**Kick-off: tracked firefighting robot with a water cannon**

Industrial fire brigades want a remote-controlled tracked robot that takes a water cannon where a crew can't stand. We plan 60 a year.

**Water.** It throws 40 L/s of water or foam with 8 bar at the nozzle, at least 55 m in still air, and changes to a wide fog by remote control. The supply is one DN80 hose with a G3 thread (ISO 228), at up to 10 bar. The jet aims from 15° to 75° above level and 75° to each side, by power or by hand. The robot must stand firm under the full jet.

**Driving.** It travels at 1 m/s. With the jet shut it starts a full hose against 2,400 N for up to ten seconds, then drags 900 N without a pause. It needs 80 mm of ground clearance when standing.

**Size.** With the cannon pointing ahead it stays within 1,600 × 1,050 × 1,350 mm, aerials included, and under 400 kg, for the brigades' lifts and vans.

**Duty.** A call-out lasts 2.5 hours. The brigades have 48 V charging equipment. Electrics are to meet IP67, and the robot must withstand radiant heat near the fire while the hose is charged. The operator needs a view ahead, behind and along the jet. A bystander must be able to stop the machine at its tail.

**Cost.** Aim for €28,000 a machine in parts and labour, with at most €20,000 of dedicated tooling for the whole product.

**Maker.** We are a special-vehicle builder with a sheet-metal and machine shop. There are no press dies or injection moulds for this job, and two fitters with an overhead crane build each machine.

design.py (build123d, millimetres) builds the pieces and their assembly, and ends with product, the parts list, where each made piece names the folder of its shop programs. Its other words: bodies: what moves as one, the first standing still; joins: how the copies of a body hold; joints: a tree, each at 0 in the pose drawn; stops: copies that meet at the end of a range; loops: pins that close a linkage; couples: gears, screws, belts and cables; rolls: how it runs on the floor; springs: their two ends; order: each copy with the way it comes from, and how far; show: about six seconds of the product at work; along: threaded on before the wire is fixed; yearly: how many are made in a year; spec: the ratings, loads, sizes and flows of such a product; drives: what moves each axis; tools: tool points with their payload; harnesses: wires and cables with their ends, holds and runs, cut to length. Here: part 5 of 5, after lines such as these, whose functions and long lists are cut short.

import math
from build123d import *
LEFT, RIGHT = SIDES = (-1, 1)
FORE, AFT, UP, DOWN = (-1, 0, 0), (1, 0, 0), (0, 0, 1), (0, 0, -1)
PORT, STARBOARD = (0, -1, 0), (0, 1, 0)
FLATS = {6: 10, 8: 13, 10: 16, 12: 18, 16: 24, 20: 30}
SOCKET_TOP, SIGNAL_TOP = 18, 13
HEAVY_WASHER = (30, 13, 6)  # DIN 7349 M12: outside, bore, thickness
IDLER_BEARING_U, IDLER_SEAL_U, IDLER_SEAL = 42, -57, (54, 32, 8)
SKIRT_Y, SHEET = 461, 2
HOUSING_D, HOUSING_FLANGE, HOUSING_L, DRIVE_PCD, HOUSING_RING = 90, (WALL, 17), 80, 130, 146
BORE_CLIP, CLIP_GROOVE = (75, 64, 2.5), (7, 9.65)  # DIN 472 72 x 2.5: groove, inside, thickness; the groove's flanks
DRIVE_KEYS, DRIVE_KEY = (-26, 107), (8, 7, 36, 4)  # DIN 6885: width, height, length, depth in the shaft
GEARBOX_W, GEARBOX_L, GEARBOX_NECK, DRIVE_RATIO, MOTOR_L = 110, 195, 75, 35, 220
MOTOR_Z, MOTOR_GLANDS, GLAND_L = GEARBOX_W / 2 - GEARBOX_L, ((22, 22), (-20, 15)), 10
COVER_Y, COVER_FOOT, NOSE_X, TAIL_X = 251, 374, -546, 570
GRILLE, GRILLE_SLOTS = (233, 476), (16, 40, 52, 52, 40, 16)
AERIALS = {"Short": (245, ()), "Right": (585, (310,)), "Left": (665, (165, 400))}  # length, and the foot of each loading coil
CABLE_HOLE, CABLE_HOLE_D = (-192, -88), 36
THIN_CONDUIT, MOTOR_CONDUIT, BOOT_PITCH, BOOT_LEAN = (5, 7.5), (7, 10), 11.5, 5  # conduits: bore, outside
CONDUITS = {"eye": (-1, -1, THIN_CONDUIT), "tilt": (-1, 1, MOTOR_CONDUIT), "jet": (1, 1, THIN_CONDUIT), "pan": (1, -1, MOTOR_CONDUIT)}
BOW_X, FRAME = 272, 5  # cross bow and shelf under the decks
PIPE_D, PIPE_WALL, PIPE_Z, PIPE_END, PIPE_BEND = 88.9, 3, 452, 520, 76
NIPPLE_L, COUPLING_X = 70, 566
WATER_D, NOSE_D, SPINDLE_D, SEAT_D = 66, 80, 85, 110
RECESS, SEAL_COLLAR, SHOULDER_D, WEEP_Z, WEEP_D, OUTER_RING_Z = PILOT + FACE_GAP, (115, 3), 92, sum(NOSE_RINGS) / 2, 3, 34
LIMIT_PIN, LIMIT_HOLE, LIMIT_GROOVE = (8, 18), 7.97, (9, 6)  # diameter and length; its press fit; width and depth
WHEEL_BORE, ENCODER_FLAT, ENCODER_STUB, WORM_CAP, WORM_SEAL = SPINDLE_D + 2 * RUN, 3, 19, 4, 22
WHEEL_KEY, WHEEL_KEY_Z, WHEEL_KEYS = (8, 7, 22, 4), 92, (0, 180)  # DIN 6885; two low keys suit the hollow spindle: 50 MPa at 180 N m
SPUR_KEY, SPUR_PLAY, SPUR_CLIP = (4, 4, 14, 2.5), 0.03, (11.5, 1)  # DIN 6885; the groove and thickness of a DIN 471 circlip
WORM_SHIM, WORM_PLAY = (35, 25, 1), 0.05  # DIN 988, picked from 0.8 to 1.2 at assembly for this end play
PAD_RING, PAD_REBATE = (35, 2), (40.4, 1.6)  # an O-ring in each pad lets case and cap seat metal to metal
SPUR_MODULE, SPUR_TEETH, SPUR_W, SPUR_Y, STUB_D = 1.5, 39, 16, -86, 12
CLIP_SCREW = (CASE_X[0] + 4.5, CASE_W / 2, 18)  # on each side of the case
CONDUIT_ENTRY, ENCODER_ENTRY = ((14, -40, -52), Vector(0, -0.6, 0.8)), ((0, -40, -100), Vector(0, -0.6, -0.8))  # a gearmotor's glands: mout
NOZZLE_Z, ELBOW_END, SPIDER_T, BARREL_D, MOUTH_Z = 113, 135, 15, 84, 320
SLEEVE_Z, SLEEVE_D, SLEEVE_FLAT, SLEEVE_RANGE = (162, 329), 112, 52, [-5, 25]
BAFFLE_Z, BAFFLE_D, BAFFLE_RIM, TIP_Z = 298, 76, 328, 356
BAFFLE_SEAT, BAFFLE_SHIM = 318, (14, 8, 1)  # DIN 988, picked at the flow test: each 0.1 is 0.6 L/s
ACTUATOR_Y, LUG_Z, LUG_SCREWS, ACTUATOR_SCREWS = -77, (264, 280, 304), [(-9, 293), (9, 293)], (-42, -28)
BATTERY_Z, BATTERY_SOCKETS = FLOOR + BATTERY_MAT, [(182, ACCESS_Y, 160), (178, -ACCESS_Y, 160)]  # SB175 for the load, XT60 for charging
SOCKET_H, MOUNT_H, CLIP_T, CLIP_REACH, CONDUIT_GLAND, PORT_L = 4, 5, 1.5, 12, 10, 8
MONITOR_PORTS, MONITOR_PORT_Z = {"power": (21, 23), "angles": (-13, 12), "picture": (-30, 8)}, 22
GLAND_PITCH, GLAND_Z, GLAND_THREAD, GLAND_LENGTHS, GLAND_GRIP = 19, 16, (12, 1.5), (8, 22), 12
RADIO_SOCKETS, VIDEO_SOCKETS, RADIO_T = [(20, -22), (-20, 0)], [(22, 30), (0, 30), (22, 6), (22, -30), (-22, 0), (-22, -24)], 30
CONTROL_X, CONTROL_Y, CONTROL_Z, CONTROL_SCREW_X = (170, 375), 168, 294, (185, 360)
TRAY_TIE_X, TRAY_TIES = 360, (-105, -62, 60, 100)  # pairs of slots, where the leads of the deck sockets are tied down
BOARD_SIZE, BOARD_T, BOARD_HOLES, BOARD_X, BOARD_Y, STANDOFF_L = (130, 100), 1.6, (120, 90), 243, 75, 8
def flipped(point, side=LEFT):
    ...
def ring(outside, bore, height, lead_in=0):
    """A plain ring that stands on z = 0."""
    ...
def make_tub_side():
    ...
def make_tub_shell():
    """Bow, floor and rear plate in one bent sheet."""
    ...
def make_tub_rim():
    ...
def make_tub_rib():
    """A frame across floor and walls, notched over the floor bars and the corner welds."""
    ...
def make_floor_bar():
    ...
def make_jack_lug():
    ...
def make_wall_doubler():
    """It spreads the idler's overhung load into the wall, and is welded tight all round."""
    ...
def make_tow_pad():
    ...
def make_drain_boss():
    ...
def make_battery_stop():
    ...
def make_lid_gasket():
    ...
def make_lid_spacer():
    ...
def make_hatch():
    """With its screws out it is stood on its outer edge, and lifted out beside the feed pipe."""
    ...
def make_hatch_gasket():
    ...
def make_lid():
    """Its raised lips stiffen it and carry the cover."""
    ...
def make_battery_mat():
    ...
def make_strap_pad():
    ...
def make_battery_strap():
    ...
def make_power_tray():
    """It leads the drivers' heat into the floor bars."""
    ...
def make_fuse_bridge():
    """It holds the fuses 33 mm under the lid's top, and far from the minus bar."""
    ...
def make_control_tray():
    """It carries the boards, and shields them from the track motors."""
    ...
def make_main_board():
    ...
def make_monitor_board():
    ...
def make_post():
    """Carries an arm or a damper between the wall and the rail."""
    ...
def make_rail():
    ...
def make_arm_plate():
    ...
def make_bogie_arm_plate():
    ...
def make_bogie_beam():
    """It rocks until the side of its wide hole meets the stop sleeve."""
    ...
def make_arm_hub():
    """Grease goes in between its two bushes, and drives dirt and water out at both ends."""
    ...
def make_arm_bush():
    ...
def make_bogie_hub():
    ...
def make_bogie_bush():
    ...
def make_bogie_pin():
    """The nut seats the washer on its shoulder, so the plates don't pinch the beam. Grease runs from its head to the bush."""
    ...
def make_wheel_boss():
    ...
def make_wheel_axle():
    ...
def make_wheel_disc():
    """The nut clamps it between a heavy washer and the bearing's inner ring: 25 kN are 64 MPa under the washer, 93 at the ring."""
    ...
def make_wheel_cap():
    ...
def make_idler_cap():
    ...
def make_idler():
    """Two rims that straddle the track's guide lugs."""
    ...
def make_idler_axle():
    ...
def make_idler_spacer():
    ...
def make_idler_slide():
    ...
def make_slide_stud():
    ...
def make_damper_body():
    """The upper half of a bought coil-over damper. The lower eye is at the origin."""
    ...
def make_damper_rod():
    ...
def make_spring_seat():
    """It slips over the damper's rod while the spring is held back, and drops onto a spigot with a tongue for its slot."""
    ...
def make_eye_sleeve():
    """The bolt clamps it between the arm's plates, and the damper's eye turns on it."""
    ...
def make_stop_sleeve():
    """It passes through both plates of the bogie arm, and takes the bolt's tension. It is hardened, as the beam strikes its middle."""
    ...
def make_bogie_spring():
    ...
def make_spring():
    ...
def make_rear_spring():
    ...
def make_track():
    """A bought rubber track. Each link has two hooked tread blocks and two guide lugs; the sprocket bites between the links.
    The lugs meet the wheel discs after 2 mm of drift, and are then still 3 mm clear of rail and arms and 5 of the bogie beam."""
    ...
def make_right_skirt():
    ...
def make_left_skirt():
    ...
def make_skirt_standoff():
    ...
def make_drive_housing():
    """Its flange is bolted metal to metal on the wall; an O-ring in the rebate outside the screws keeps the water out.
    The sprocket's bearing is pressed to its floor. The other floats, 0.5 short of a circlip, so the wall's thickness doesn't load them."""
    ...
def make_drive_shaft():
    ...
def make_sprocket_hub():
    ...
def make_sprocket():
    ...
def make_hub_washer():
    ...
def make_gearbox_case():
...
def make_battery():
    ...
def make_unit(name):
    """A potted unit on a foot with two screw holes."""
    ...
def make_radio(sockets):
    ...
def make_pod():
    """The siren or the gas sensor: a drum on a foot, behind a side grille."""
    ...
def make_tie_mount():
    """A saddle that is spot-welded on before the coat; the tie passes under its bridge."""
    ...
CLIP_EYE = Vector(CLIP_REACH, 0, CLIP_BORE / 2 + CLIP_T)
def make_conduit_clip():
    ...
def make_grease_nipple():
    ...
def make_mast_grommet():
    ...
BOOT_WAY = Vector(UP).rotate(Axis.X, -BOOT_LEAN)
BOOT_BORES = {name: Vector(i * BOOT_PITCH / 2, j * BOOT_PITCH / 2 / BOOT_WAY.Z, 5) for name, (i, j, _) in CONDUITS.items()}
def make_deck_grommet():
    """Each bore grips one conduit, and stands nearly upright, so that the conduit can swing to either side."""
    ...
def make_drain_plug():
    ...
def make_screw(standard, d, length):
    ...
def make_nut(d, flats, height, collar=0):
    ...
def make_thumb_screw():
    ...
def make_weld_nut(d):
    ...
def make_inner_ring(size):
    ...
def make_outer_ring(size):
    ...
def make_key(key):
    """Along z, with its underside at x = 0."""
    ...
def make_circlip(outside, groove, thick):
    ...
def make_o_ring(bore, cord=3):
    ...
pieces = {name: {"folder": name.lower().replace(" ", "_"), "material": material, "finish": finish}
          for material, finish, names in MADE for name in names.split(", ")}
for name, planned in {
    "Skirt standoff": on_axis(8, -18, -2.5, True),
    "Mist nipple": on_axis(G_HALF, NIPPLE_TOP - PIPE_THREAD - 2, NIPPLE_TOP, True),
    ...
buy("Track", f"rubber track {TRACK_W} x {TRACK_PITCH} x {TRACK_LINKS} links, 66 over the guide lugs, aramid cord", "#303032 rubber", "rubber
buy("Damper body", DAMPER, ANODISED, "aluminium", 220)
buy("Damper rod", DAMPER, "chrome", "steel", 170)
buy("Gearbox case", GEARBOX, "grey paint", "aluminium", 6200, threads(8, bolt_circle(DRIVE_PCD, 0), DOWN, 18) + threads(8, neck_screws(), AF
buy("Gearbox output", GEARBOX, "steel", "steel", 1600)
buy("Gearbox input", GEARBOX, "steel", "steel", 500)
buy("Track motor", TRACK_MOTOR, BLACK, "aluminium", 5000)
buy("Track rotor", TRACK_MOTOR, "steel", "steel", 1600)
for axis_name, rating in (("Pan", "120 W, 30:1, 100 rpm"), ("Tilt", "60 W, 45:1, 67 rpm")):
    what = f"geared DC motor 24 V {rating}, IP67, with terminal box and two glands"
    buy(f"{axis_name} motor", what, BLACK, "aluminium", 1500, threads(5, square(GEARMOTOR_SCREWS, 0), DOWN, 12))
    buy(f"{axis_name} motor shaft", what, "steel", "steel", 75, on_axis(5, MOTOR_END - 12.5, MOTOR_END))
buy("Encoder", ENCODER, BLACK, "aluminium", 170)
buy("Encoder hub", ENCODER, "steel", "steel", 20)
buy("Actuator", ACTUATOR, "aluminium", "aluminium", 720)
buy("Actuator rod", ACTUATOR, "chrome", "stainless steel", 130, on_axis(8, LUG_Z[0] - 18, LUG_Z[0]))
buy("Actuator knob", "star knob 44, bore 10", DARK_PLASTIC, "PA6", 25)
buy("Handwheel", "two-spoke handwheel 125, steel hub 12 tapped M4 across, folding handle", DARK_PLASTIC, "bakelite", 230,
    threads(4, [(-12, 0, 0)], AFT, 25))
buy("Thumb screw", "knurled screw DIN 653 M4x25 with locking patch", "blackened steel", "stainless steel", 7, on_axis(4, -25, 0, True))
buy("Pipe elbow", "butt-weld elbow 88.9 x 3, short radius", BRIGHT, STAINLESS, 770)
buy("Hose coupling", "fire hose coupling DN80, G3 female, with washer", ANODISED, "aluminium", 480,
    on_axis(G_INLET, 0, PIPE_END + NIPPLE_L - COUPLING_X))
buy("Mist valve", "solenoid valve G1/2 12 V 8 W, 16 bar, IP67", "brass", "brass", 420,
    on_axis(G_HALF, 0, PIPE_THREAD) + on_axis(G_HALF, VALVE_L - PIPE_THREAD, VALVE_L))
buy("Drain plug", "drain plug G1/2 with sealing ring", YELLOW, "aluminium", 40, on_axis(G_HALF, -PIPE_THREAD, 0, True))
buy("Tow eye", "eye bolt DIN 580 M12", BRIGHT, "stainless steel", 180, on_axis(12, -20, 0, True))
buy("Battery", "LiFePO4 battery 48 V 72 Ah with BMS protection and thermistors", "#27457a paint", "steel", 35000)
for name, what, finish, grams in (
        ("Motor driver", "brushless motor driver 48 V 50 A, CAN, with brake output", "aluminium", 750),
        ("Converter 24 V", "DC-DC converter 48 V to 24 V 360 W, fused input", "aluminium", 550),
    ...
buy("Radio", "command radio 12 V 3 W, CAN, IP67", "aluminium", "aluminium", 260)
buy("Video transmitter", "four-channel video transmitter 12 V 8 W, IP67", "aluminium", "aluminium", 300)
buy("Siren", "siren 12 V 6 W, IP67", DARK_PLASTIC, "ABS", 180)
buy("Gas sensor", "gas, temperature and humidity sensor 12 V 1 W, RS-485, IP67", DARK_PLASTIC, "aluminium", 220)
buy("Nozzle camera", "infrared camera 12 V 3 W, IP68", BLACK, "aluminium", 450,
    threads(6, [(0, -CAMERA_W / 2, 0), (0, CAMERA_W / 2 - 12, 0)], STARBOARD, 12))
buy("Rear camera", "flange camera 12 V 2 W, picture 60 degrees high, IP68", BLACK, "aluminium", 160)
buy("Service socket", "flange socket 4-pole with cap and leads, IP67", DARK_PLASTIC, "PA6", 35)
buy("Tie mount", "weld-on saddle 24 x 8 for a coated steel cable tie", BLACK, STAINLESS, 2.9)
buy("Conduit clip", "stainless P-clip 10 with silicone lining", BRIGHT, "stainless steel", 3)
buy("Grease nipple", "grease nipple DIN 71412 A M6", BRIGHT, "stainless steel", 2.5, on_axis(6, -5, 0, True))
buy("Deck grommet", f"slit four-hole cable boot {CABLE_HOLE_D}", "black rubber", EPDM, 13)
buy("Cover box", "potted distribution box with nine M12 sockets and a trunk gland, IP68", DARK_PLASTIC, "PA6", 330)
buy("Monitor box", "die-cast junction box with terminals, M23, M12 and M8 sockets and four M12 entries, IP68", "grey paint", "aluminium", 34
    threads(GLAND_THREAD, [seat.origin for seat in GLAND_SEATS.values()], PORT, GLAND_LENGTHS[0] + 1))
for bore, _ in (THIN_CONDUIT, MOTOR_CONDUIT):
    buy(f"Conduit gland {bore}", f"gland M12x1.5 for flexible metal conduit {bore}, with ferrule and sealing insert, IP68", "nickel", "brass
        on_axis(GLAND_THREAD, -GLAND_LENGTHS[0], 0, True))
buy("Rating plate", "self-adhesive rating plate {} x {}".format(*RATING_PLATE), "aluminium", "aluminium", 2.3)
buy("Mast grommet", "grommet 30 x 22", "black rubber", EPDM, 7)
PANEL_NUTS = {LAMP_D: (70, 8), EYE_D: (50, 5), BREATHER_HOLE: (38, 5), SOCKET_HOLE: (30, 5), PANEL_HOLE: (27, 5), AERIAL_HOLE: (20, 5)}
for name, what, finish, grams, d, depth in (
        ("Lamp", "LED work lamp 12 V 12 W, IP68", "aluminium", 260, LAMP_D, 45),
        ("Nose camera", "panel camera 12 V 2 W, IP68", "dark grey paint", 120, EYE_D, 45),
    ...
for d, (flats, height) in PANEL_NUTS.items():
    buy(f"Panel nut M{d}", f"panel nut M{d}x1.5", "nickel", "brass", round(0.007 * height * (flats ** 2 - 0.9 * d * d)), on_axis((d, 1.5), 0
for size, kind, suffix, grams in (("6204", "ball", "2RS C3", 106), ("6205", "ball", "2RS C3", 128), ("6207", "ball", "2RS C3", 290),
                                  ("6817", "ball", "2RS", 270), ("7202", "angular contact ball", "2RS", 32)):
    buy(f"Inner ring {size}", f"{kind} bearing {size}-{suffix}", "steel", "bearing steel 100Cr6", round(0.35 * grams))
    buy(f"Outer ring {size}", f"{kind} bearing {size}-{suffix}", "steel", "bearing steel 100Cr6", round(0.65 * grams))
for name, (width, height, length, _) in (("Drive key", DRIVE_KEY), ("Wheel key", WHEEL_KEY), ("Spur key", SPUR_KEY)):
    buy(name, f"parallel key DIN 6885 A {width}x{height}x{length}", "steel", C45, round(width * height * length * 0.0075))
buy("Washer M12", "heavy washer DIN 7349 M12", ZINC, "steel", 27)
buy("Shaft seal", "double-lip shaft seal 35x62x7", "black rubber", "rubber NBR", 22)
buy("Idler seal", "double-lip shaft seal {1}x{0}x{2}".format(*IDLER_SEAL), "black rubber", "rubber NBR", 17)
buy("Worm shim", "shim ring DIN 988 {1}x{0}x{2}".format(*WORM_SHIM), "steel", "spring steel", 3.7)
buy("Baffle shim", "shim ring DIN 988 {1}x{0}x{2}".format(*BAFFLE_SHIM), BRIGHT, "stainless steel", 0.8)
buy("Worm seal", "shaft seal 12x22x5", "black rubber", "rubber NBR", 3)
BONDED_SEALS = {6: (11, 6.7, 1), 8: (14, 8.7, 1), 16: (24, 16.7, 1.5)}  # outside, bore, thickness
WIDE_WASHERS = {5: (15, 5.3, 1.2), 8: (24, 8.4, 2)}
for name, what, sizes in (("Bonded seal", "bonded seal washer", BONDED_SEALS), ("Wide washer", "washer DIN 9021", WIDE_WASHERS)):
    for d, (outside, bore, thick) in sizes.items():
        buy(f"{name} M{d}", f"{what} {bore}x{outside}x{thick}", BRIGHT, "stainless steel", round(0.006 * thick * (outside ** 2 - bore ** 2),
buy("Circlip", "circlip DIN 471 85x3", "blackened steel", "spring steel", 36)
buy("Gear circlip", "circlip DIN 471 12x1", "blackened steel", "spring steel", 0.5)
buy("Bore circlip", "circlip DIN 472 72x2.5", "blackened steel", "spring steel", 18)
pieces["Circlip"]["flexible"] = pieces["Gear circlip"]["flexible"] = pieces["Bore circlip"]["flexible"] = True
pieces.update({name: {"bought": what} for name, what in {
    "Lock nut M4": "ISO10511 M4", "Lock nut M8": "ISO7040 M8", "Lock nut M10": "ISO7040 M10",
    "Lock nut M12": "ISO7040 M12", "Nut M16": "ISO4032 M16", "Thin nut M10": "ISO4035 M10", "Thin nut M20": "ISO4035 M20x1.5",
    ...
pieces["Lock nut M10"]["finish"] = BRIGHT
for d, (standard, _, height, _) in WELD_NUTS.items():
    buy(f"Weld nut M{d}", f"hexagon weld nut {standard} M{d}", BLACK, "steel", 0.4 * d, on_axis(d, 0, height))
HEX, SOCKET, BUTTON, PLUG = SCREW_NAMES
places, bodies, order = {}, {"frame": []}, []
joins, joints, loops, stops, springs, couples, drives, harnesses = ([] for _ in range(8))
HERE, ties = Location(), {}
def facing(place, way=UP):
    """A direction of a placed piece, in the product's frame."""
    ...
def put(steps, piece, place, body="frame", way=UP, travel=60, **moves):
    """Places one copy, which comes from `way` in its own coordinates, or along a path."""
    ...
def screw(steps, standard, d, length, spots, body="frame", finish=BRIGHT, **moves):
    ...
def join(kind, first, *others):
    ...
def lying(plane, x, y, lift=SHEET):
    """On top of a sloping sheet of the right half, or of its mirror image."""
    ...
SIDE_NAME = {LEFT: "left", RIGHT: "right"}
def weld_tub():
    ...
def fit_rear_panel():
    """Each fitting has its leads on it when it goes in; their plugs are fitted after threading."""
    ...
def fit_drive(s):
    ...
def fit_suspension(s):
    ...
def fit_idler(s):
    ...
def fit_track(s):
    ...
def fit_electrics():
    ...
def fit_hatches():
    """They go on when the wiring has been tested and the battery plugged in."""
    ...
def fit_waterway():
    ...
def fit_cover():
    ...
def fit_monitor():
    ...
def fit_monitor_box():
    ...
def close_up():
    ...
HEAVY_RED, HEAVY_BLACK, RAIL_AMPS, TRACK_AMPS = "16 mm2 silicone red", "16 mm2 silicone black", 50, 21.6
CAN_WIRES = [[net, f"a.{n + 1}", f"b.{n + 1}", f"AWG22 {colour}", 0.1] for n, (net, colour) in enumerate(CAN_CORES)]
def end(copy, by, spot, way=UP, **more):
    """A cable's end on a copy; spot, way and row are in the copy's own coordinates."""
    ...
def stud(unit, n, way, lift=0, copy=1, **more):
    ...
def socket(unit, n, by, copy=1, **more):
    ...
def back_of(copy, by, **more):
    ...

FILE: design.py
def video_socket(n, by, **more):
    return end("Video transmitter-1", by, (*VIDEO_SOCKETS[n], RADIO_T + SOCKET_H), keyed="numbered sleeve", **more)


def header(board, ref, **more):
    return {"board": f"{board} board-1", "ref": ref, "keyed": "numbered sleeve", **more}


def tie(steps, carrier, spot, normal, along, bundle):
    """A saddle welded on a face, and the hold for a bundle of that diameter."""
    place = Plane(spot, x_dir=along, z_dir=normal).location
    mount = put(steps, "Tie mount", place, travel=30)
    join("weld", carrier, mount)
    return {"tie": mount, "at": (place * Pos(0, 0, MOUNT_H + bundle / 2 + 0.3)).position, "along": along}


def clip(case, side, turn):
    """A P-clip screwed to one side of a gear case, and its hold."""
    place = case * Plane(flipped(CLIP_SCREW, side), x_dir=AFT, z_dir=(0, side, 0)).location * Rot(0, 0, turn)
    name = put(order, "Conduit clip", place, "pan", travel=15)
    screw(order, BUTTON, 4, 8, [place * Pos(0, 0, CLIP_T)], "pan")
    return {"by": name, "at": (place * Pos(CLIP_EYE)).position, "along": facing(place, STARBOARD)}


def harness(steps, name, ends, runs, wires=(), cables=(), after=None, **holds):
    harnesses.append({"name": name, "after": after or steps[-1]["put"][-1], "ends": ends, "holds": holds, "runs": runs,
                      "wires": list(wires), "cables": list(cables)})


def cable(kind, first, second, cores, pins=None):
    """cores: (net, colour, amps), on these pins of both ends or from pin 1 on."""
    return {"kind": kind, "from": first, "to": second,
            "cores": [[net, str(pin), str(pin), colour, amps] for pin, (net, colour, amps) in zip(pins or range(1, len(cores) + 1), cores)]}


def pair(plus, minus, size, amps):
    return [[plus, "a.1", "b.1", f"{size} red", amps], [minus, "a.2", "b.2", f"{size} black", amps]]


def wire_power():
    """Laid on the power tray; the ends for the fuses are bolted down when their bridge is in."""
    (load, charge), tray = BATTERY_SOCKETS, "@power tray"
    harness(order, "Battery lead", {"a": end("Battery-1", "SB175", load, AFT, row=PORT), "fuse": stud("Main fuse", 1, AFT), "bar": stud("Minus bar", 0, STARBOARD)},
            [["a", 245, (40, 72, 272), (95, 62, 305), "fuse"], ["a", 160, (-28, 80, 230), "bar"]],
            [["BAT", "a.1", "fuse.1", HEAVY_RED, RAIL_AMPS], ["GND", "a.2", "bar.1", HEAVY_BLACK, RAIL_AMPS]], after=tray)
    harness(order, "Isolator leads", {"fuse": stud("Main fuse", 0, PORT), "k": stud("Contactor", 1, AFT, after=tray),
                                      "sw": back_of("Isolator-1", "screw", pitch=10, row=AFT)},
            [["fuse", 395, (20, 16, 342), (95, 12, 325), (140, 10, 215), "front", 108, "middle", 108, "rear", 230, (505, 10, 235), "sw"], ["k", 140, "front"]],
            [["FUSED", "fuse.1", "sw.1", HEAVY_RED, RAIL_AMPS], ["+48V", "sw.2", "k.1", HEAVY_RED, RAIL_AMPS]], after="Isolator-1", **ties["isolator"])
    harness(order, "Charging lead", {"a": end("Battery-1", "XT60", charge, AFT, row=PORT), "b": back_of("Charge socket-1", "lead"),
                                     "cathode": stud("Charge guard", 0, FORE), "anode": stud("Charge guard", 1, AFT)},
            [["a", 405, (130, -22, 200), "front", 108, "middle", 108, "rear", 235, (540, -20, 235), "b"], ["a", 135, (-50, -68, 325), "cathode"],
             ["anode", 325, (90, -50, 325), (140, -28, 220), "front"]],
            [["CHARGER", "b.1", "anode.1", "2.5 mm2 silicone red", 12], ["CHARGE", "cathode.1", "a.1", "2.5 mm2 silicone red", 12],
             ["GND", "a.2", "b.2", "2.5 mm2 silicone black", 12]], after=tray, **ties["charge"])
    for name, a, b, run, net, amps in (
            ("Converter", stud("Contactor", 1, STARBOARD, 2), stud("Converter fuse", 1, AFT), [215, (120, 88, 250), (90, 89, 330)], "+48V", 2),
            ("Left track", stud("Contactor", 0, PORT), stud("Driver fuse", 1, AFT), [280, (85, -30, 215), (105, -105, 290)], "DRIVE", TRACK_AMPS),
            ("Right track", stud("Contactor", 0, STARBOARD, 2), stud("Driver fuse", 1, AFT, copy=2), [215, (82, 98, 230), (95, 115, 310)], "DRIVE", TRACK_AMPS),
            ("Monitor", stud("Contactor", 0, FORE, 4), stud("Converter fuse", 1, AFT, copy=2), [265, (45, 20, 225), (92, -72, 295)], "DRIVE", 6)):
        harness(order, f"{name} feed", {"a": a, "b": b}, [["a", *run, "b"]], [[net, "a.1", "b.1", HEAVY_RED, amps]], after=tray)
    for k, (volts, amps, plus, minus) in enumerate(((12, 2, [280, (-40, 80, 325), (-30, 40, 285), (30, -20, 220)], 120),
                                                    (24, 6, [220, (-42, -95, 325), (-50, -100, 250)], 75))):
        harness(order, f"{volts} V converter supply", {"fuse": stud("Converter fuse", 0, FORE, copy=k + 1), "bar": stud("Minus bar", 1, PORT, 2 - 2 * k),
                                                       "a": socket(f"Converter {volts} V", 0, "pluggable 5.08 2", keyed="coding pin")},
                [["fuse", *plus, "a"], ["bar", minus, "a"]],
                [[f"AUX{volts}", "fuse.1", "a.1", "1.5 mm2 red", amps], ["GND", "bar.1", "a.2", "1.5 mm2 black", amps]], after=tray)
    for k, (s, minus) in enumerate(((LEFT, 140), (RIGHT, 125))):
        side, motor, out = SIDE_NAME[s].title(), f"Track motor-{k + 1}", (0, s, 0)
        harness(order, f"{side} driver supply", {"a": socket("Motor driver", 0, "XT90", k + 1), "fuse": stud("Driver fuse", 0, FORE, copy=k + 1),
                                                 "bar": stud("Minus bar", 3 - k, out)},
                [["a", 205, (-48, 124 * s, 312), "fuse"], ["a", minus, "bar"]],
                [[f"{side}_48V", "a.1", "fuse.1", "6 mm2 silicone red", TRACK_AMPS], ["GND", "a.2", "bar.1", "6 mm2 silicone black", TRACK_AMPS]], after=tray)
        phases, sensors = (end(motor, "lead", (x, 0, MOTOR_L + GLAND_L)) for x, _ in MOTOR_GLANDS)
        harness(order, f"{side} phase cable", {"a": socket("Motor driver", 3, "MR60", k + 1), "b": phases}, [["a", 110, "b"]],
                [[f"{side}_{phase}", f"a.{n + 1}", f"b.{n + 1}", f"AWG12 silicone {colour}", TRACK_AMPS]
                 for n, (phase, colour) in enumerate(zip("UVW", ("yellow", "green", "blue")))], after=tray)
        cores = zip(("5V", "0V", "HALL_U", "HALL_V", "HALL_W", "BRAKE_A", "BRAKE_B"), ("red", "black", "yellow", "green", "blue", "brown", "white"))
        harness(order, f"{side} Hall and brake cable", {"a": socket("Motor driver", 2, "Micro-Fit 2x4", k + 1), "b": sensors}, [["a", 150, "b"]],
                cables=[cable("7x0.25 screened cable", "a", "b", [(f"{side}_{net}", colour, 0.4) for net, colour in cores])], after=tray)


COVER_NETS = [("LAMP", "white", 2), ("BEACON", "orange", 0.4), ("SIREN", "violet", 0.5), ("VALVE", "blue", 0.7), ("LIGHTS12", "red", 2.9), ("GND", "black", 1.25),
              ("SENSOR_B", "green", 0.1), ("SENSOR_A", "yellow", 0.1), ("GND", "brown", 0.2), ("VALVE12", "pink", 0.7), ("VIDEO12", "grey", 1.25),
              ("SENSE12", "red-white", 0.2)]
MONITOR_NETS = [("PAN_A", "brown", 6.5), ("PAN_B", "blue", 6.5), ("TILT_A", "orange", 3.3), ("TILT_B", "violet", 3.3), ("JET_A", "white", 0.9), ("JET_B", "grey", 0.9)]
DATA_CABLE, DATA_PINS = "2x2x0.25 screened twisted pair PUR cable", (2, 3, 4, 5)  # M12 to CiA 303-1; the screen is on the plug's shell


def data_nets(supply, high, low, amps=0.1):
    return [(supply, "red", amps), ("GND", "black", amps), (high, "yellow", 0.1), (low, "green", 0.1)]


RADIO_NETS, SENSOR_NETS, ENCODER_NETS = data_nets("RADIO12", "CANH", "CANL", 0.25), data_nets("SENSE12", "SENSOR_A", "SENSOR_B"), data_nets("ENC24", "ENC_A", "ENC_B")


def wire_boards():
    for board, volts, plug, size, amps, run in (("Main", 12, "XT30", "AWG16", 5.6, [250, (140, -10, 280), (165, 35, 345)]),
                                                ("Monitor", 24, "XT60", "2.5 mm2 silicone", 10.8, [335, (60, -70, 235), (140, -105, 310), (180, -114, 355)])):
        harness(order, f"{volts} V supply", {"a": socket(f"Converter {volts} V", 1, plug, keyed="coloured sleeve"), "b": header(board, "J1")},
                [{"via": ["a", *run, "b"], "cover": "twisted"}], pair(f"IN{volts}", "GND", size, amps))
    for name, a, b, run in (
            ("Right driver bus", header("Main", "J5"), socket("Motor driver", 1, "JST XH 3", 2), ["a", 250, (145, 130, 320), (65, 140, 245), "b"]),
            ("Left driver bus", header("Monitor", "J4"), socket("Motor driver", 1, "JST XH 3"), ["a", 260, (145, -130, 320), (65, -140, 245), "b"]),
            ("Board link", header("Main", "J6"), header("Monitor", "J3"), ["a", 85, "b"])):
        harness(order, name, {"a": a, "b": b}, [{"via": run, "cover": "twisted"}], CAN_WIRES)
    harness(order, "Service lead", {"a": header("Monitor", "J5"), "b": back_of("Service socket-1", "lead")},
            [{"via": ["a", 245, (335, -120, 305), "wall", 245, (540, -150, 300), "b"], "cover": "twisted"}], CAN_WIRES, **ties["lead", LEFT])
    harness(order, "Stop lead", {"a": header("Main", "J3"), "b": back_of("Stop button-1", "lead")},
            [{"via": ["a", 245, (335, 120, 305), "wall", 240, (535, 140, 300), "b"], "cover": "twisted"}],
            pair("STOP_IN", "STOP_OUT", "AWG22", 0.3), **ties["lead", RIGHT])
    harness(order, "Coil lead", {"a": header("Main", "J4"), "b": socket("Contactor", 0, "JST XH 2")},
            [{"via": ["a", 190, (150, 66, 320), "b"], "cover": "twisted"}], pair("STOP_OUT", "COIL", "AWG22", 0.3))
    tails = (("Monitor board", header("Monitor", "J2"), "Deck socket-1", "AWG18", MONITOR_NETS, 7, (85, 175)),
             ("Encoder", header("Monitor", "J6"), "Signal socket-1", "AWG22", ENCODER_NETS, 4, (75, 180)),
             ("Radio", header("Main", "J7"), "Signal socket-2", "AWG22", RADIO_NETS, 4, (75, 180)),
             ("Main board", header("Main", "J2"), "Deck socket-2", "AWG20", COVER_NETS, 8, (85, 180)))
    for y, (name, plug, deck, size, nets, bundle, (near, far)) in zip(TRAY_TIES, tails):
        first = DATA_PINS[0] if deck.startswith("Signal") else 1
        harness(order, f"{name} tail", {"a": plug | {"fitted_in_place": True}, "b": back_of(deck, "lead")}, [{"via": ["a", near, "tray", far, "b"], "cover": "twisted"}],
                [[net, f"a.{n + 1}", f"b.{n + first}", f"{size} {colour}", amps] for n, (net, colour, amps) in enumerate(nets)],
                tray={"tie": "Control tray-1", "at": (TRAY_TIE_X, y, CONTROL_Z + SHEET + bundle / 2 + 0.3), "along": AFT})


def camera_cable(name, first, second):
    cores = [(f"{name}_{net}", colour, 0.25) for net, colour in (("12V", "red"), ("0V", "black"), ("VIDEO", "yellow"))]
    return {**cable("3x0.14 screened robot cable", first, second, cores), "d": 3.9}


def deck_plug(n, way, **more):
    """Angled, so that no water stands in its gland."""
    return end(f"Deck socket-{n}", "M23 12", (0, 0, SOCKET_TOP), exit=way, keyed="coded insert", **more)


def signal_plug(n, **more):
    return end(f"Signal socket-{n}", "M12 5", (0, 0, SIGNAL_TOP), exit=FORE, keyed="numbered sleeve", **more)


def weld_cover_ties(steps):
    def wall(x, z, bundle):
        return tie(steps, "Right cover side-1", (x, COVER_Y, z), PORT, FORE, bundle)

    def shelf(x, y, bundle):
        return tie(steps, "Mast shelf-1", on(AFT_DECK.offset(-FRAME), x, y), -AFT_DECK.z_dir, PORT, bundle)

    ties["cover"] = {"w1": wall(370, 435, 4), **{f"w{k + 2}": wall(90 - 100 * k, 430 + 2.5 * k, 11.5) for k in range(5)},
                     "over": shelf(385, 0, 11.5), "nose": tie(steps, "Hood-1", on(FORE_DECK, -370, 75), -FORE_DECK.z_dir, PORT, 10)}
    ties["mast"] = {"shelf": shelf(362, -48, 5)}


def wire_cover(steps):
    def pod(name, side):
        return end(name, "lead", (-24 * side, 0, BOW_X - GRILLE[0]), (-side, 0, 0))

    def port(name, by="M12 5"):
        return end("Cover box-1", by, *cover_port(name), keyed="numbered sleeve")

    def power(plus, minus, amps):
        return "2x0.5 PUR cable", [(plus, "brown", amps), (minus, "blue", amps)], (1, 3)  # M8 to IEC 61076-2-104

    sensor = DATA_CABLE, SENSOR_NETS, DATA_PINS
    loads = {"video": (video_socket(0, "M8 3"), power("VIDEO12", "GND", 1.25)),
             "gas": (pod("Gas sensor-1", RIGHT), sensor), "range": (back_of("Range sensor-1", "M12 5"), sensor),
             "siren": (pod("Siren-1", LEFT), power("LIGHTS12", "SIREN", 0.5)),
             "valve": (end("Mist valve-1", "M8 3", (26, 16, 21), STARBOARD, after="@cover"), power("VALVE12", "VALVE", 0.7)),
             **{f"lamp{n}": (back_of(f"Lamp-{n}", "M8 3"), power("LIGHTS12", "LAMP", 1)) for n in (1, 2)},
             **{f"beacon{n}": (back_of(f"Beacon-{n}", "M8 3"), power("LIGHTS12", "BEACON", 0.2)) for n in (1, 2)}}
    harness(steps, "Cover trunk", {"deck": deck_plug(2, STARBOARD, after="@cover"), "box": port("trunk", "lead")}, [["deck", 265, (450, 198, 415), "box"]],
            cables=[cable("6x2x0.5 screened twisted pair cable", "deck", "box", COVER_NETS)])
    harness(steps, "Radio lead", {"deck": signal_plug(2, after="@cover"), "radio": end("Radio-1", "M12 5", (*RADIO_SOCKETS[0], RADIO_T + SOCKET_H), keyed="numbered sleeve")},
            [["deck", 195, "radio"]], cables=[cable(DATA_CABLE, "deck", "radio", RADIO_NETS, DATA_PINS)])
    harness(steps, "Cover loom", {"eye": back_of("Nose camera-1", "M8 4"), "input": video_socket(1, "M8 4"),
                                  **{name: load for name, (load, _) in loads.items()}, **{f"{name}_port": port(name) for name in loads}},
            [["over", 320, (430, 150, 505), "w1", 300, (275, 238, 408), "w2", 104, "w3", 104, "w4", 104, "w5", 104, "w6", 240, (-375, 160, 470), "nose"],
             ["siren_port", 205, "over"], ["beacon1_port", 220, "over"], ["video_port", 240, "over"], ["beacon2_port", 130, "beacon2"],
             ["range_port", 170, "w2"], ["lamp1_port", 150, "w2"], ["lamp2_port", 135, "w2"], ["gas_port", 180, "gas"], ["valve_port", 195, "valve"],
             ["over", 150, "video"], ["over", 170, "input"], ["over", 220, "beacon1"], ["over", 470, (370, -215, 450), (275, -205, 408), "siren"],
             ["w6", 210, "lamp2"], ["nose", 185, "eye"], ["nose", 210, "range"], ["nose", 305, "lamp1"]],
            cables=[camera_cable("NOSE", "input", "eye"), *[cable(kind, f"{name}_port", name, cores, pins) for name, (_, (kind, cores, pins)) in loads.items()]],
            **ties["cover"])
    harness(steps, "Rear camera cable", {"a": video_socket(2, "M8 4"), "b": end("Rear camera-1", "lead", (0, 0, -30), DOWN)},
            [["a", 120, "shelf", 430, on(AFT_DECK, BOW_X + 38, 0), (240, 0, 760), "b"]], cables=[camera_cable("REAR", "a", "b")], **ties["mast"])
    for aerial, radio, run in (("Right", end("Radio-1", "SMA", (*RADIO_SOCKETS[1], RADIO_T + SOCKET_H)), ["a", 275, (470, 160, 445), "b"]),
                               ("Short", video_socket(4, "SMA"), ["a", 140, "b"]), ("Left", video_socket(5, "SMA"), ["a", 250, "b"])):
        harness(steps, f"{aerial} aerial lead", {"a": radio, "b": back_of(f"{aerial} aerial-1", "SMA")}, [run],
                cables=[{"kind": "coax", "d": 2.8, "from": "a", "to": "b"}])


def wire_lid():
    """Laid and tied before the cover goes on: one screened cable each for motors, encoders and camera."""
    plugs = {name: end("Monitor box-1", by, monitor_port(name), AFT, keyed="numbered sleeve", after="@monitor box")
             for name, by in zip(MONITOR_PORTS, ("M23 12", "M12 5", "M8 4"))}
    harness(order, "Monitor extension", {"deck": deck_plug(1, FORE), "signal": signal_plug(1), "input": video_socket(3, "M8 4", after="@cover"), **plugs},
            [["deck", 280, "lid0", 91, "lid1", 91, "lid2", 170, "power"], ["signal", 300, "lid0"], ["input", 200, "lid0"], ["lid2", 180, "angles"], ["lid2", 185, "picture"]],
            cables=[cable("6x1.0 screened PUR cable", "deck", "power", MONITOR_NETS), cable(DATA_CABLE, "signal", "angles", ENCODER_NETS, DATA_PINS),
                    camera_cable("NOZZLE", "input", "picture")], after="@waterway", **ties["lid"])


def wire_monitor():
    """Four conduits run unbroken from the box's glands through the deck's boot to their units' glands, with slack for pan and tilt.
    Each encoder's screened pairs go with its motor's wires, and on from that motor's terminal box."""
    def conduit(name, under_deck, *via):
        bore, _ = CONDUITS[name][2]
        return {"via": [f"{name}_gland", under_deck, f"{name}_boot", *via, name], "cover": f"white conduit {bore}"}

    def wires(name, size):
        nets = [row for row in MONITOR_NETS if row[0].startswith(name.upper())]
        return [[net, f"{name}_box.{k + 5}", f"{name}.{k + 5}", f"{size} PTFE flex {colour}", amps] for k, (net, colour, amps) in enumerate(nets)]

    def encoder_cable(first, second):
        return cable("2x2x0.14 screened robot cable", first, second, ENCODER_NETS)

    ends = {"pan": end("Pan motor-1", "lead", *CONDUIT_ENTRY), "tilt": end("Tilt motor-1", "lead", *CONDUIT_ENTRY),
            "jet": end("Actuator-1", "lead", (40, ACTUATOR_Y, 80 - CONDUIT_GLAND), DOWN),
            "eye": end("Nozzle camera-1", "lead", (-20, 0, -46 - CONDUIT_GLAND), DOWN),
            **{f"{name}_box": end("Monitor box-1", "spring", seat.offset(-GLAND_LENGTHS[0] - 1).origin, STARBOARD) for name, seat in GLAND_SEATS.items()}}
    (pan, tilt), boot = places["Gear case"], lying(FORE_DECK, *CABLE_HOLE, 0)
    holds = {"low": clip(pan, LEFT, 35), "high": clip(tilt, RIGHT, -90), **{f"{name}_gland": ties["gland", name] for name in CONDUITS},
             **{f"{name}_boot": {"by": "Deck grommet-1", "at": (boot * Pos(bore)).position, "along": facing(boot, BOOT_WAY), "after": "@mid deck"}
                for name, bore in BOOT_BORES.items()}}
    harness(order, "Monitor loom", ends,
            [*[[f"{name}_box", 23, f"{name}_gland"] for name in CONDUITS],
             conduit("pan", 112, 370, (-230, -160, 640), "low", 140),
             conduit("tilt", 116, 470, (-290, -70, 620), (-320, 20, 630), "high", 295, (-320, 106, 885)),
             conduit("jet", 122, 500, (-290, -55, 610), (-345, -115, 680)),
             conduit("eye", 115, 585, (-250, -95, 630), (-400, -80, 570))],
            wires("pan", "AWG18") + wires("tilt", "AWG20") + wires("jet", "AWG20"),
            [encoder_cable("pan_box", "pan"), encoder_cable("tilt_box", "tilt"), camera_cable("NOZZLE", "eye_box", "eye")], **holds)
    for n, name in enumerate(("Pan", "Tilt"), 1):
        harness(order, f"{name} encoder lead", {"a": end(f"{name} motor-1", "lead", *ENCODER_ENTRY), "b": end(f"Encoder-{n}", "lead", (0, 23, 20), STARBOARD)},
                [["a", 105, "b"]], cables=[encoder_cable("a", "b")])


weld_tub()
fit_rear_panel()
for hand in SIDES:
    fit_idler(hand)
    fit_suspension(hand)
for hand in SIDES:
    fit_drive(hand)
fit_electrics()

fit_waterway()
fit_cover()
for hand in SIDES:
    fit_track(hand)
fit_monitor()
fit_monitor_box()
wire_lid()
wire_monitor()
fit_hatches()
close_up()


def copies(name, piece):
    return [place * piece for place in places[name]]


if __name__ == "__main__":
    assembly = Compound(children=[
        *copies("Tub shell", make_tub_shell()),  # Tub shell
        *copies("Floor bar", make_floor_bar()),  # Floor bar
        *copies("Tub rib", make_tub_rib()),  # Tub rib
        *copies("Tub side", make_tub_side()),  # Tub side
        *copies("Battery stop", make_battery_stop()),  # Battery stop
        *copies("Drain boss", make_drain_boss()),  # Drain boss
        *copies("Wall doubler", make_wall_doubler()),  # Wall doubler
        *copies("Tow pad", make_tow_pad()),  # Tow pad
        *copies("Tub rim", make_tub_rim()),  # Tub rim
        *copies("Jack lug", make_jack_lug()),  # Jack lug
        *copies("Tow eye", make_tow_eye()),  # Tow eye
        *copies("Service socket", make_service_socket()),  # Service socket
        *copies("Cap screw M3x8", make_screw(SOCKET, 3, 8)),  # Cap screw M3x8
        *copies("Charge socket", make_charge_socket()),  # Charge socket
        *copies("Panel nut M22", make_nut(22, *PANEL_NUTS[22])),  # Panel nut M22
        *copies("Isolator", make_isolator()),  # Isolator
        *copies("Stop button", make_stop_button()),  # Stop button
        *copies("Deck socket", make_deck_socket()),  # Deck socket
        *copies("Panel nut M25", make_nut(25, *PANEL_NUTS[25])),  # Panel nut M25
        *copies("Signal socket", make_signal_socket()),  # Signal socket
        *copies("Breather", make_breather()),  # Breather
        *copies("Panel nut M32", make_nut(32, *PANEL_NUTS[32])),  # Panel nut M32
        *copies("Button screw M8x10", make_screw(BUTTON, 8, 10)),  # Button screw M8x10
        *copies("Rating plate", make_rating_plate()),  # Rating plate
        *copies("Idler slide", make_idler_slide()),  # Idler slide
        *copies("Idler axle", make_idler_axle()),  # Idler axle
        *copies("Slide stud", make_slide_stud()),  # Slide stud
        *copies("Bonded seal M16", ring(*BONDED_SEALS[16])),  # Bonded seal M16
        *copies("Nut M16", make_nut(16, FLATS[16], 14.8)),  # Nut M16
        *copies("Lock nut M10", make_nut(10, FLATS[10], 8.4, 3)),  # Lock nut M10
        *copies("Thin nut M10", make_nut(10, FLATS[10], 5)),  # Thin nut M10
        *copies("Hex bolt M10x100", make_screw(HEX, 10, 100)),  # Hex bolt M10x100
        *copies("Idler", make_idler()),  # Idler
        *copies("Inner ring 6205", make_inner_ring("6205")),  # Inner ring 6205
        *copies("Outer ring 6205", make_outer_ring("6205")),  # Outer ring 6205
        *copies("Idler spacer", make_idler_spacer()),  # Idler spacer
        *copies("Idler seal", ring(*IDLER_SEAL)),  # Idler seal
        *copies("Thin nut M20", make_nut(20, FLATS[20], 10)),  # Thin nut M20
        *copies("Idler cap", make_idler_cap()),  # Idler cap
        *copies("Button screw M5x16", make_screw(BUTTON, 5, 16)),  # Button screw M5x16
        *copies("Post", make_post()),  # Post
        *copies("Bogie beam", make_bogie_beam()),  # Bogie beam
        *copies("Bogie hub", make_bogie_hub()),  # Bogie hub
        *copies("Wheel boss", make_wheel_boss()),  # Wheel boss
        *copies("Bogie bush", make_bogie_bush()),  # Bogie bush
        *copies("Arm hub", make_arm_hub()),  # Arm hub
        *copies("Bogie arm plate", make_bogie_arm_plate()),  # Bogie arm plate
        *copies("Arm bush", make_arm_bush()),  # Arm bush
        *copies("Grease nipple", make_grease_nipple()),  # Grease nipple
        *copies("Bogie pin", make_bogie_pin()),  # Bogie pin
        *copies("Washer M12", ring(*HEAVY_WASHER)),  # Washer M12
        *copies("Lock nut M12", make_nut(12, FLATS[12], 10.8, 3.6)),  # Lock nut M12
        *copies("Stop sleeve", make_stop_sleeve()),  # Stop sleeve
        *copies("Button screw M8x60", make_screw(BUTTON, 8, 60)),  # Button screw M8x60
        *copies("Button screw M8x65", make_screw(BUTTON, 8, 65)),  # Button screw M8x65
        *copies("Lock nut M8", make_nut(8, FLATS[8], 6.8, 2.4)),  # Lock nut M8
        *copies("Damper body", make_damper_body()),  # Damper body
        *copies("Damper rod", make_damper_rod()),  # Damper rod
        *copies("Bogie spring", make_bogie_spring()),  # Bogie spring
        *copies("Spring", make_spring()),  # Spring
        *copies("Rear spring", make_rear_spring()),  # Rear spring
        *copies("Spring seat", make_spring_seat()),  # Spring seat
        *copies("Eye sleeve", make_eye_sleeve()),  # Eye sleeve
        *copies("Wide washer M8", ring(*WIDE_WASHERS[8])),  # Wide washer M8
        *copies("Wheel axle", make_wheel_axle()),  # Wheel axle
        *copies("Inner ring 6204", make_inner_ring("6204")),  # Inner ring 6204
        *copies("Outer ring 6204", make_outer_ring("6204")),  # Outer ring 6204
        *copies("Wheel disc", make_wheel_disc()),  # Wheel disc
        *copies("Wheel cap", make_wheel_cap()),  # Wheel cap
        *copies("Button screw M5x12", make_screw(BUTTON, 5, 12)),  # Button screw M5x12
        *copies("Arm plate", make_arm_plate()),  # Arm plate
        *copies("Rail", make_rail()),  # Rail
        *copies("Skirt standoff", make_skirt_standoff()),  # Skirt standoff
        *copies("Button screw M10x20", make_screw(BUTTON, 10, 20)),  # Button screw M10x20
        *copies("Gearbox case", make_gearbox_case()),  # Gearbox case
        *copies("Gearbox output", make_gearbox_output()),  # Gearbox output
        *copies("Gearbox input", make_gearbox_input()),  # Gearbox input
        *copies("Track motor", make_track_motor()),  # Track motor
        *copies("Track rotor", make_track_rotor()),  # Track rotor
        *copies("Cap screw M8x25", make_screw(SOCKET, 8, 25)),  # Cap screw M8x25
        *copies("Drive shaft", make_drive_shaft()),  # Drive shaft
        *copies("Inner ring 6207", make_inner_ring("6207")),  # Inner ring 6207
        *copies("Outer ring 6207", make_outer_ring("6207")),  # Outer ring 6207
        *copies("Drive housing", make_drive_housing()),  # Drive housing
        *copies("Shaft seal", ring(62, 35, 7)),  # Shaft seal
        *copies("Bore circlip", make_circlip(*BORE_CLIP)),  # Bore circlip
        *copies("Drive key", make_key(DRIVE_KEY)),  # Drive key
        *copies("Drive O-ring", make_o_ring(HOUSING_RING)),  # Drive O-ring
        *copies("Bonded seal M8", ring(*BONDED_SEALS[8])),  # Bonded seal M8
        *copies("Cap screw M8x30", make_screw(SOCKET, 8, 30)),  # Cap screw M8x30
        *copies("Sprocket", make_sprocket()),  # Sprocket
        *copies("Sprocket hub", make_sprocket_hub()),  # Sprocket hub
        *copies("Button screw M8x20", make_screw(BUTTON, 8, 20)),  # Button screw M8x20
        *copies("Hub washer", make_hub_washer()),  # Hub washer
        *copies("Hex bolt M10x25", make_screw(HEX, 10, 25)),  # Hex bolt M10x25
        *copies("Battery mat", make_battery_mat()),  # Battery mat
        *copies("Battery", make_battery()),  # Battery
        *copies("Battery strap", make_battery_strap()),  # Battery strap
        *copies("Strap pad", make_strap_pad()),  # Strap pad
        *copies("Cap screw M6x10", make_screw(SOCKET, 6, 10)),  # Cap screw M6x10
        *copies("Power tray", make_power_tray()),  # Power tray
        *copies("Motor driver", make_unit("Motor driver")),  # Motor driver
        *copies("Converter 24 V", make_unit("Converter 24 V")),  # Converter 24 V
        *copies("Converter 12 V", make_unit("Converter 12 V")),  # Converter 12 V
        *copies("Contactor", make_unit("Contactor")),  # Contactor
        *copies("Main fuse", make_unit("Main fuse")),  # Main fuse
        *copies("Converter fuse", make_unit("Converter fuse")),  # Converter fuse
        *copies("Driver fuse", make_unit("Driver fuse")),  # Driver fuse
        *copies("Charge guard", make_unit("Charge guard")),  # Charge guard
        *copies("Minus bar", make_unit("Minus bar")),  # Minus bar
        *copies("Cap screw M4x10", make_screw(SOCKET, 4, 10)),  # Cap screw M4x10
        *copies("Cap screw M6x12", make_screw(SOCKET, 6, 12)),  # Cap screw M6x12
        *copies("Tie mount", make_tie_mount()),  # Tie mount
        *copies("Fuse bridge", make_fuse_bridge()),  # Fuse bridge
        *copies("Lock nut M4", make_nut(4, 7, 3.2, 1.8)),  # Lock nut M4
        *copies("Control tray", make_control_tray()),  # Control tray
        *copies("Board standoff", ring(4.2, 3, STANDOFF_L)),  # Board standoff
        *copies("Monitor board", make_monitor_board()),  # Monitor board
        *copies("Main board", make_main_board()),  # Main board
        *copies("Cap screw M6x16", make_screw(SOCKET, 6, 16)),  # Cap screw M6x16
        *copies("Lid gasket", make_lid_gasket()),  # Lid gasket
        *copies("Lid spacer", make_lid_spacer()),  # Lid spacer
        *copies("Lid", make_lid()),  # Lid
        *copies("Weld nut M5", make_weld_nut(5)),  # Weld nut M5
        *copies("Weld nut M6", make_weld_nut(6)),  # Weld nut M6
        *copies("Bonded seal M6", ring(*BONDED_SEALS[6])),  # Bonded seal M6
        *copies("Hatch gasket", make_hatch_gasket()),  # Hatch gasket
        *copies("Hatch", make_hatch()),  # Hatch
        *copies("Cap screw M6x20", make_screw(SOCKET, 6, 20)),  # Cap screw M6x20
        *copies("Monitor bridge", make_monitor_bridge()),  # Monitor bridge
        *copies("Pipe elbow", make_pipe_elbow()),  # Pipe elbow
        *copies("Feed pipe", make_feed_pipe()),  # Feed pipe
        *copies("Pipe stay", make_pipe_stay()),  # Pipe stay
        *copies("Mist nipple", make_mist_nipple()),  # Mist nipple
        *copies("Inlet nipple", make_inlet_nipple()),  # Inlet nipple
        *copies("Hose coupling", make_hose_coupling()),  # Hose coupling
        *copies("Mist valve", make_mist_valve()),  # Mist valve
        *copies("Flange O-ring", make_o_ring(SEAT_D - 6)),  # Flange O-ring
        *copies("Monitor base", make_monitor_base()),  # Monitor base
        *copies("Hex bolt M10x30", make_screw(HEX, 10, 30)),  # Hex bolt M10x30
        *copies("Cap screw M8x20", make_screw(SOCKET, 8, 20)),  # Cap screw M8x20
        *copies("Nose plate", make_nose_plate()),  # Nose plate
        *copies("Left cover side", make_left_cover_side()),  # Left cover side
        *copies("Right cover side", make_right_cover_side()),  # Right cover side
        *copies("Cover bow", make_cover_bow()),  # Cover bow
        *copies("Tail plate", make_tail_plate()),  # Tail plate
        *copies("Mast shelf", make_mast_shelf()),  # Mast shelf
        *copies("Left vent panel", make_left_vent_panel()),  # Left vent panel
        *copies("Right vent panel", make_right_vent_panel()),  # Right vent panel
        *copies("Cover gusset", make_cover_gusset()),  # Cover gusset
        *copies("Hood", make_hood()),  # Hood
        *copies("Mast base", make_mast_base()),  # Mast base
        *copies("Mast front", make_mast_front()),  # Mast front
        *copies("Mast side", make_mast_side()),  # Mast side
        *copies("Mast cheek", make_mast_cheek()),  # Mast cheek
        *copies("Mast back", make_mast_back()),  # Mast back
        *copies("Camera wedge", make_camera_wedge()),  # Camera wedge
        *copies("Mast tie", make_mast_tie()),  # Mast tie
        *copies("Rear camera", make_rear_camera()),  # Rear camera
        *copies("Button screw M4x16", make_screw(BUTTON, 4, 16)),  # Button screw M4x16
        *copies("Lamp", make_lamp()),  # Lamp
        *copies("Panel nut M63", make_nut(63, *PANEL_NUTS[63])),  # Panel nut M63
        *copies("Range sensor", make_range_sensor()),  # Range sensor
        *copies("Panel nut M42", make_nut(42, *PANEL_NUTS[42])),  # Panel nut M42
        *copies("Nose camera", make_nose_camera()),  # Nose camera
        *copies("Video transmitter", make_radio(VIDEO_SOCKETS)),  # Video transmitter
        *copies("Siren", make_pod()),  # Siren
        *copies("Left wing", make_left_wing()),  # Left wing
        *copies("Button screw M5x10", make_screw(BUTTON, 5, 10)),  # Button screw M5x10
        *copies("Beacon", make_beacon()),  # Beacon
        *copies("Left aerial", make_aerial(*AERIALS["Left"])),  # Left aerial
        *copies("Panel nut M16", make_nut(16, *PANEL_NUTS[16])),  # Panel nut M16
        *copies("Radio", make_radio(RADIO_SOCKETS)),  # Radio
        *copies("Gas sensor", make_pod()),  # Gas sensor
        *copies("Right wing", make_right_wing()),  # Right wing
        *copies("Right aerial", make_aerial(*AERIALS["Right"])),  # Right aerial
        *copies("Short aerial", make_aerial(*AERIALS["Short"])),  # Short aerial
        *copies("Cover box", make_cover_box()),  # Cover box
        *copies("Track", make_track()),  # Track
        *copies("Swivel housing", make_swivel_housing()),  # Swivel housing
        *copies("Pan housing", make_pan_housing()),  # Pan housing
        *copies("Inner ring 6817", make_inner_ring("6817")),  # Inner ring 6817
        *copies("Outer ring 6817", make_outer_ring("6817")),  # Outer ring 6817
        *copies("Spindle", make_spindle()),  # Spindle
        *copies("Limit pin", ring(LIMIT_PIN[0], 0, LIMIT_PIN[1], 0.8)),  # Limit pin
        *copies("Weather O-ring", make_o_ring(SHOULDER_D - 5)),  # Weather O-ring
        *copies("Wheel key", make_key(WHEEL_KEY)),  # Wheel key
        *copies("Worm wheel", make_worm_wheel()),  # Worm wheel
        *copies("Circlip", make_circlip(94, 81.5, 3)),  # Circlip
        *copies("Swivel O-ring", make_o_ring(NOSE_D - 5)),  # Swivel O-ring
        *copies("Seal ring", make_seal_ring()),  # Seal ring
        *copies("Liner O-ring", make_o_ring(SEAT_D - 5)),  # Liner O-ring
        *copies("Plug screw M6x6", make_screw(PLUG, 6, 6)),  # Plug screw M6x6
        *copies("Worm", make_worm()),  # Worm
        *copies("Inner ring 7202", make_inner_ring("7202")),  # Inner ring 7202
        *copies("Outer ring 7202", make_outer_ring("7202")),  # Outer ring 7202
        *copies("Pad O-ring", make_o_ring(*PAD_RING)),  # Pad O-ring
        *copies("Worm shim", ring(*WORM_SHIM)),  # Worm shim
        *copies("Worm cap", make_worm_cap()),  # Worm cap
        *copies("Pad gasket", make_pad_gasket()),  # Pad gasket
        *copies("Encoder", make_encoder()),  # Encoder
        *copies("Encoder hub", make_encoder_hub()),  # Encoder hub
        *copies("Cap screw M5x16", make_screw(SOCKET, 5, 16)),  # Cap screw M5x16
        *copies("Gear case", make_gear_case()),  # Gear case
        *copies("Motor gasket", make_motor_gasket()),  # Motor gasket
        *copies("Case gasket", make_case_gasket()),  # Case gasket
        *copies("Pan motor", make_gearmotor()),  # Pan motor
        *copies("Pan motor shaft", make_gearmotor_shaft()),  # Pan motor shaft
        *copies("Spur key", make_key(SPUR_KEY)),  # Spur key
        *copies("Spur gear", make_spur_gear()),  # Spur gear
        *copies("Gear circlip", make_circlip(15, *SPUR_CLIP)),  # Gear circlip
        *copies("Wide washer M5", ring(*WIDE_WASHERS[5])),  # Wide washer M5
        *copies("Gear lid", make_gear_lid()),  # Gear lid
        *copies("Worm seal", ring(WORM_SEAL, STUB_D - SPUR_PLAY, 5)),  # Worm seal
        *copies("Hex bolt M8x25", make_screw(HEX, 8, 25)),  # Hex bolt M8x25
        *copies("Handwheel", make_handwheel()),  # Handwheel
        *copies("Thumb screw", make_thumb_screw()),  # Thumb screw
        *copies("Gooseneck", make_gooseneck()),  # Gooseneck
        *copies("Shaft steady", make_shaft_steady()),  # Shaft steady
        *copies("Drain plug", make_drain_plug()),  # Drain plug
        *copies("Tilt motor", make_gearmotor()),  # Tilt motor
        *copies("Tilt motor shaft", make_gearmotor_shaft()),  # Tilt motor shaft
        *copies("Handwheel shaft", make_handwheel_shaft()),  # Handwheel shaft
        *copies("Cross pin", ring(4, 0, 20)),  # Cross pin
        *copies("Steady bush", make_steady_bush()),  # Steady bush
        *copies("Outlet elbow", make_outlet_elbow()),  # Outlet elbow
        *copies("Baffle stem", make_baffle_stem()),  # Baffle stem
        *copies("Spider", make_spider()),  # Spider
        *copies("Nozzle body", make_nozzle_body()),  # Nozzle body
        *copies("Nozzle gasket", make_nozzle_gasket()),  # Nozzle gasket
        *copies("Baffle shim", ring(*BAFFLE_SHIM)),  # Baffle shim
        *copies("Baffle", make_baffle()),  # Baffle
        *copies("Cap screw M8x50", make_screw(SOCKET, 8, 50)),  # Cap screw M8x50
        *copies("Nozzle O-ring", make_o_ring(BARREL_D - 5)),  # Nozzle O-ring
        *copies("Nozzle collar", make_nozzle_collar()),  # Nozzle collar
        *copies("Cap screw M6x25", make_screw(SOCKET, 6, 25)),  # Cap screw M6x25
        *copies("Sleeve", make_sleeve()),  # Sleeve
        *copies("Sleeve lug", make_sleeve_lug()),  # Sleeve lug
        *copies("Cap screw M4x12", make_screw(SOCKET, 4, 12)),  # Cap screw M4x12
        *copies("Actuator", make_actuator()),  # Actuator
        *copies("Actuator rod", make_actuator_rod()),  # Actuator rod
        *copies("Button screw M8x30", make_screw(BUTTON, 8, 30)),  # Button screw M8x30
        *copies("Actuator knob", make_actuator_knob()),  # Actuator knob
        *copies("Camera bracket", make_camera_bracket()),  # Camera bracket
        *copies("Nozzle camera", make_nozzle_camera()),  # Nozzle camera
        *copies("Button screw M6x12", make_screw(BUTTON, 6, 12)),  # Button screw M6x12
        *copies("Box hanger", make_box_hanger()),  # Box hanger
        *copies("Monitor box", make_monitor_box()),  # Monitor box
        *copies("Conduit gland 5", make_conduit_gland(*THIN_CONDUIT)),  # Conduit gland 5
        *copies("Conduit gland 7", make_conduit_gland(*MOTOR_CONDUIT)),  # Conduit gland 7
        *copies("Conduit clip", make_conduit_clip()),  # Conduit clip
        *copies("Button screw M4x8", make_screw(BUTTON, 4, 8)),  # Button screw M4x8
        *copies("Mid deck", make_mid_deck()),  # Mid deck
        *copies("Deck grommet", make_deck_grommet()),  # Deck grommet
        *copies("Aft deck", make_aft_deck()),  # Aft deck
        *copies("Mast grommet", make_mast_grommet()),  # Mast grommet
        *copies("Mist pipe", make_mist_pipe()),  # Mist pipe
        *copies("Mist body", make_mist_body()),  # Mist body
        *copies("Mist cap", make_mist_cap()),  # Mist cap
        *copies("Left skirt", make_left_skirt()),  # Left skirt
        *copies("Button screw M6x16", make_screw(BUTTON, 6, 16)),  # Button screw M6x16
        *copies("Right skirt", make_right_skirt()),  # Right skirt
    ])

product = {
    "name": "Tracked firefighting robot with a 40 L/s monitor",
    "yearly": 60,
    "pieces": pieces,
    "bodies": bodies,
    "joins": joins,
    "joints": joints,
    "stops": stops,
    "loops": loops,
    "couples": couples,
    "springs": springs,
    "drives": drives,
    # The sprockets roll on the tracks, and these on the floor
    "rolls": {"along": FORE, "wheels": [["left sprocket", "Sprocket-1"], ["right sprocket", "Sprocket-2"]]},
    "tools": [{"on": "Baffle-1", "at": JET.offset(TIP_Z).origin, "payload_kg": 1.5}],
    "harnesses": harnesses,
    "order": order,
    "show": [{"move": {"roll": 500}, "seconds": 1.5},
             {"move": {"pan": 40, "tilt": -35}, "seconds": 1.5},
             {"move": {"sleeve": SLEEVE_RANGE[1]}, "light": True, "seconds": 1},
             {"move": {"pan": -60, "tilt": 0}, "seconds": 2},
             {"move": {"pan": -25, "tilt": 20}, "seconds": 1.5},
             {"move": {"pan": 0, "tilt": 0, "sleeve": 0}, "seconds": 1.5}],
    # The watts are the mean of a call-out, by which the battery lasts; with both tracks at rated load it draws 2400
    "spec": {"grams": 337000, "size": [1350, 930, None], "volts": 48, "watts": 1100, "ip": 67, "run_hours": 2.5,
             "loads": [{"on": "Nozzle body-1", "newtons": 1600, "way": -JET.z_dir}, {"in": "Gooseneck-1", "bar": 10}, {"in": "Feed pipe-1", "bar": 10},
                       {"on": "Hose coupling-1", "newtons": 2400, "way": AFT}],
             "flows": [{"of": "water", "bar": 8, "in": [COUPLING_X + 70, 0, PIPE_Z], "out": JET.from_local_coords((42, 0, MOUTH_Z + 10))}]},
}
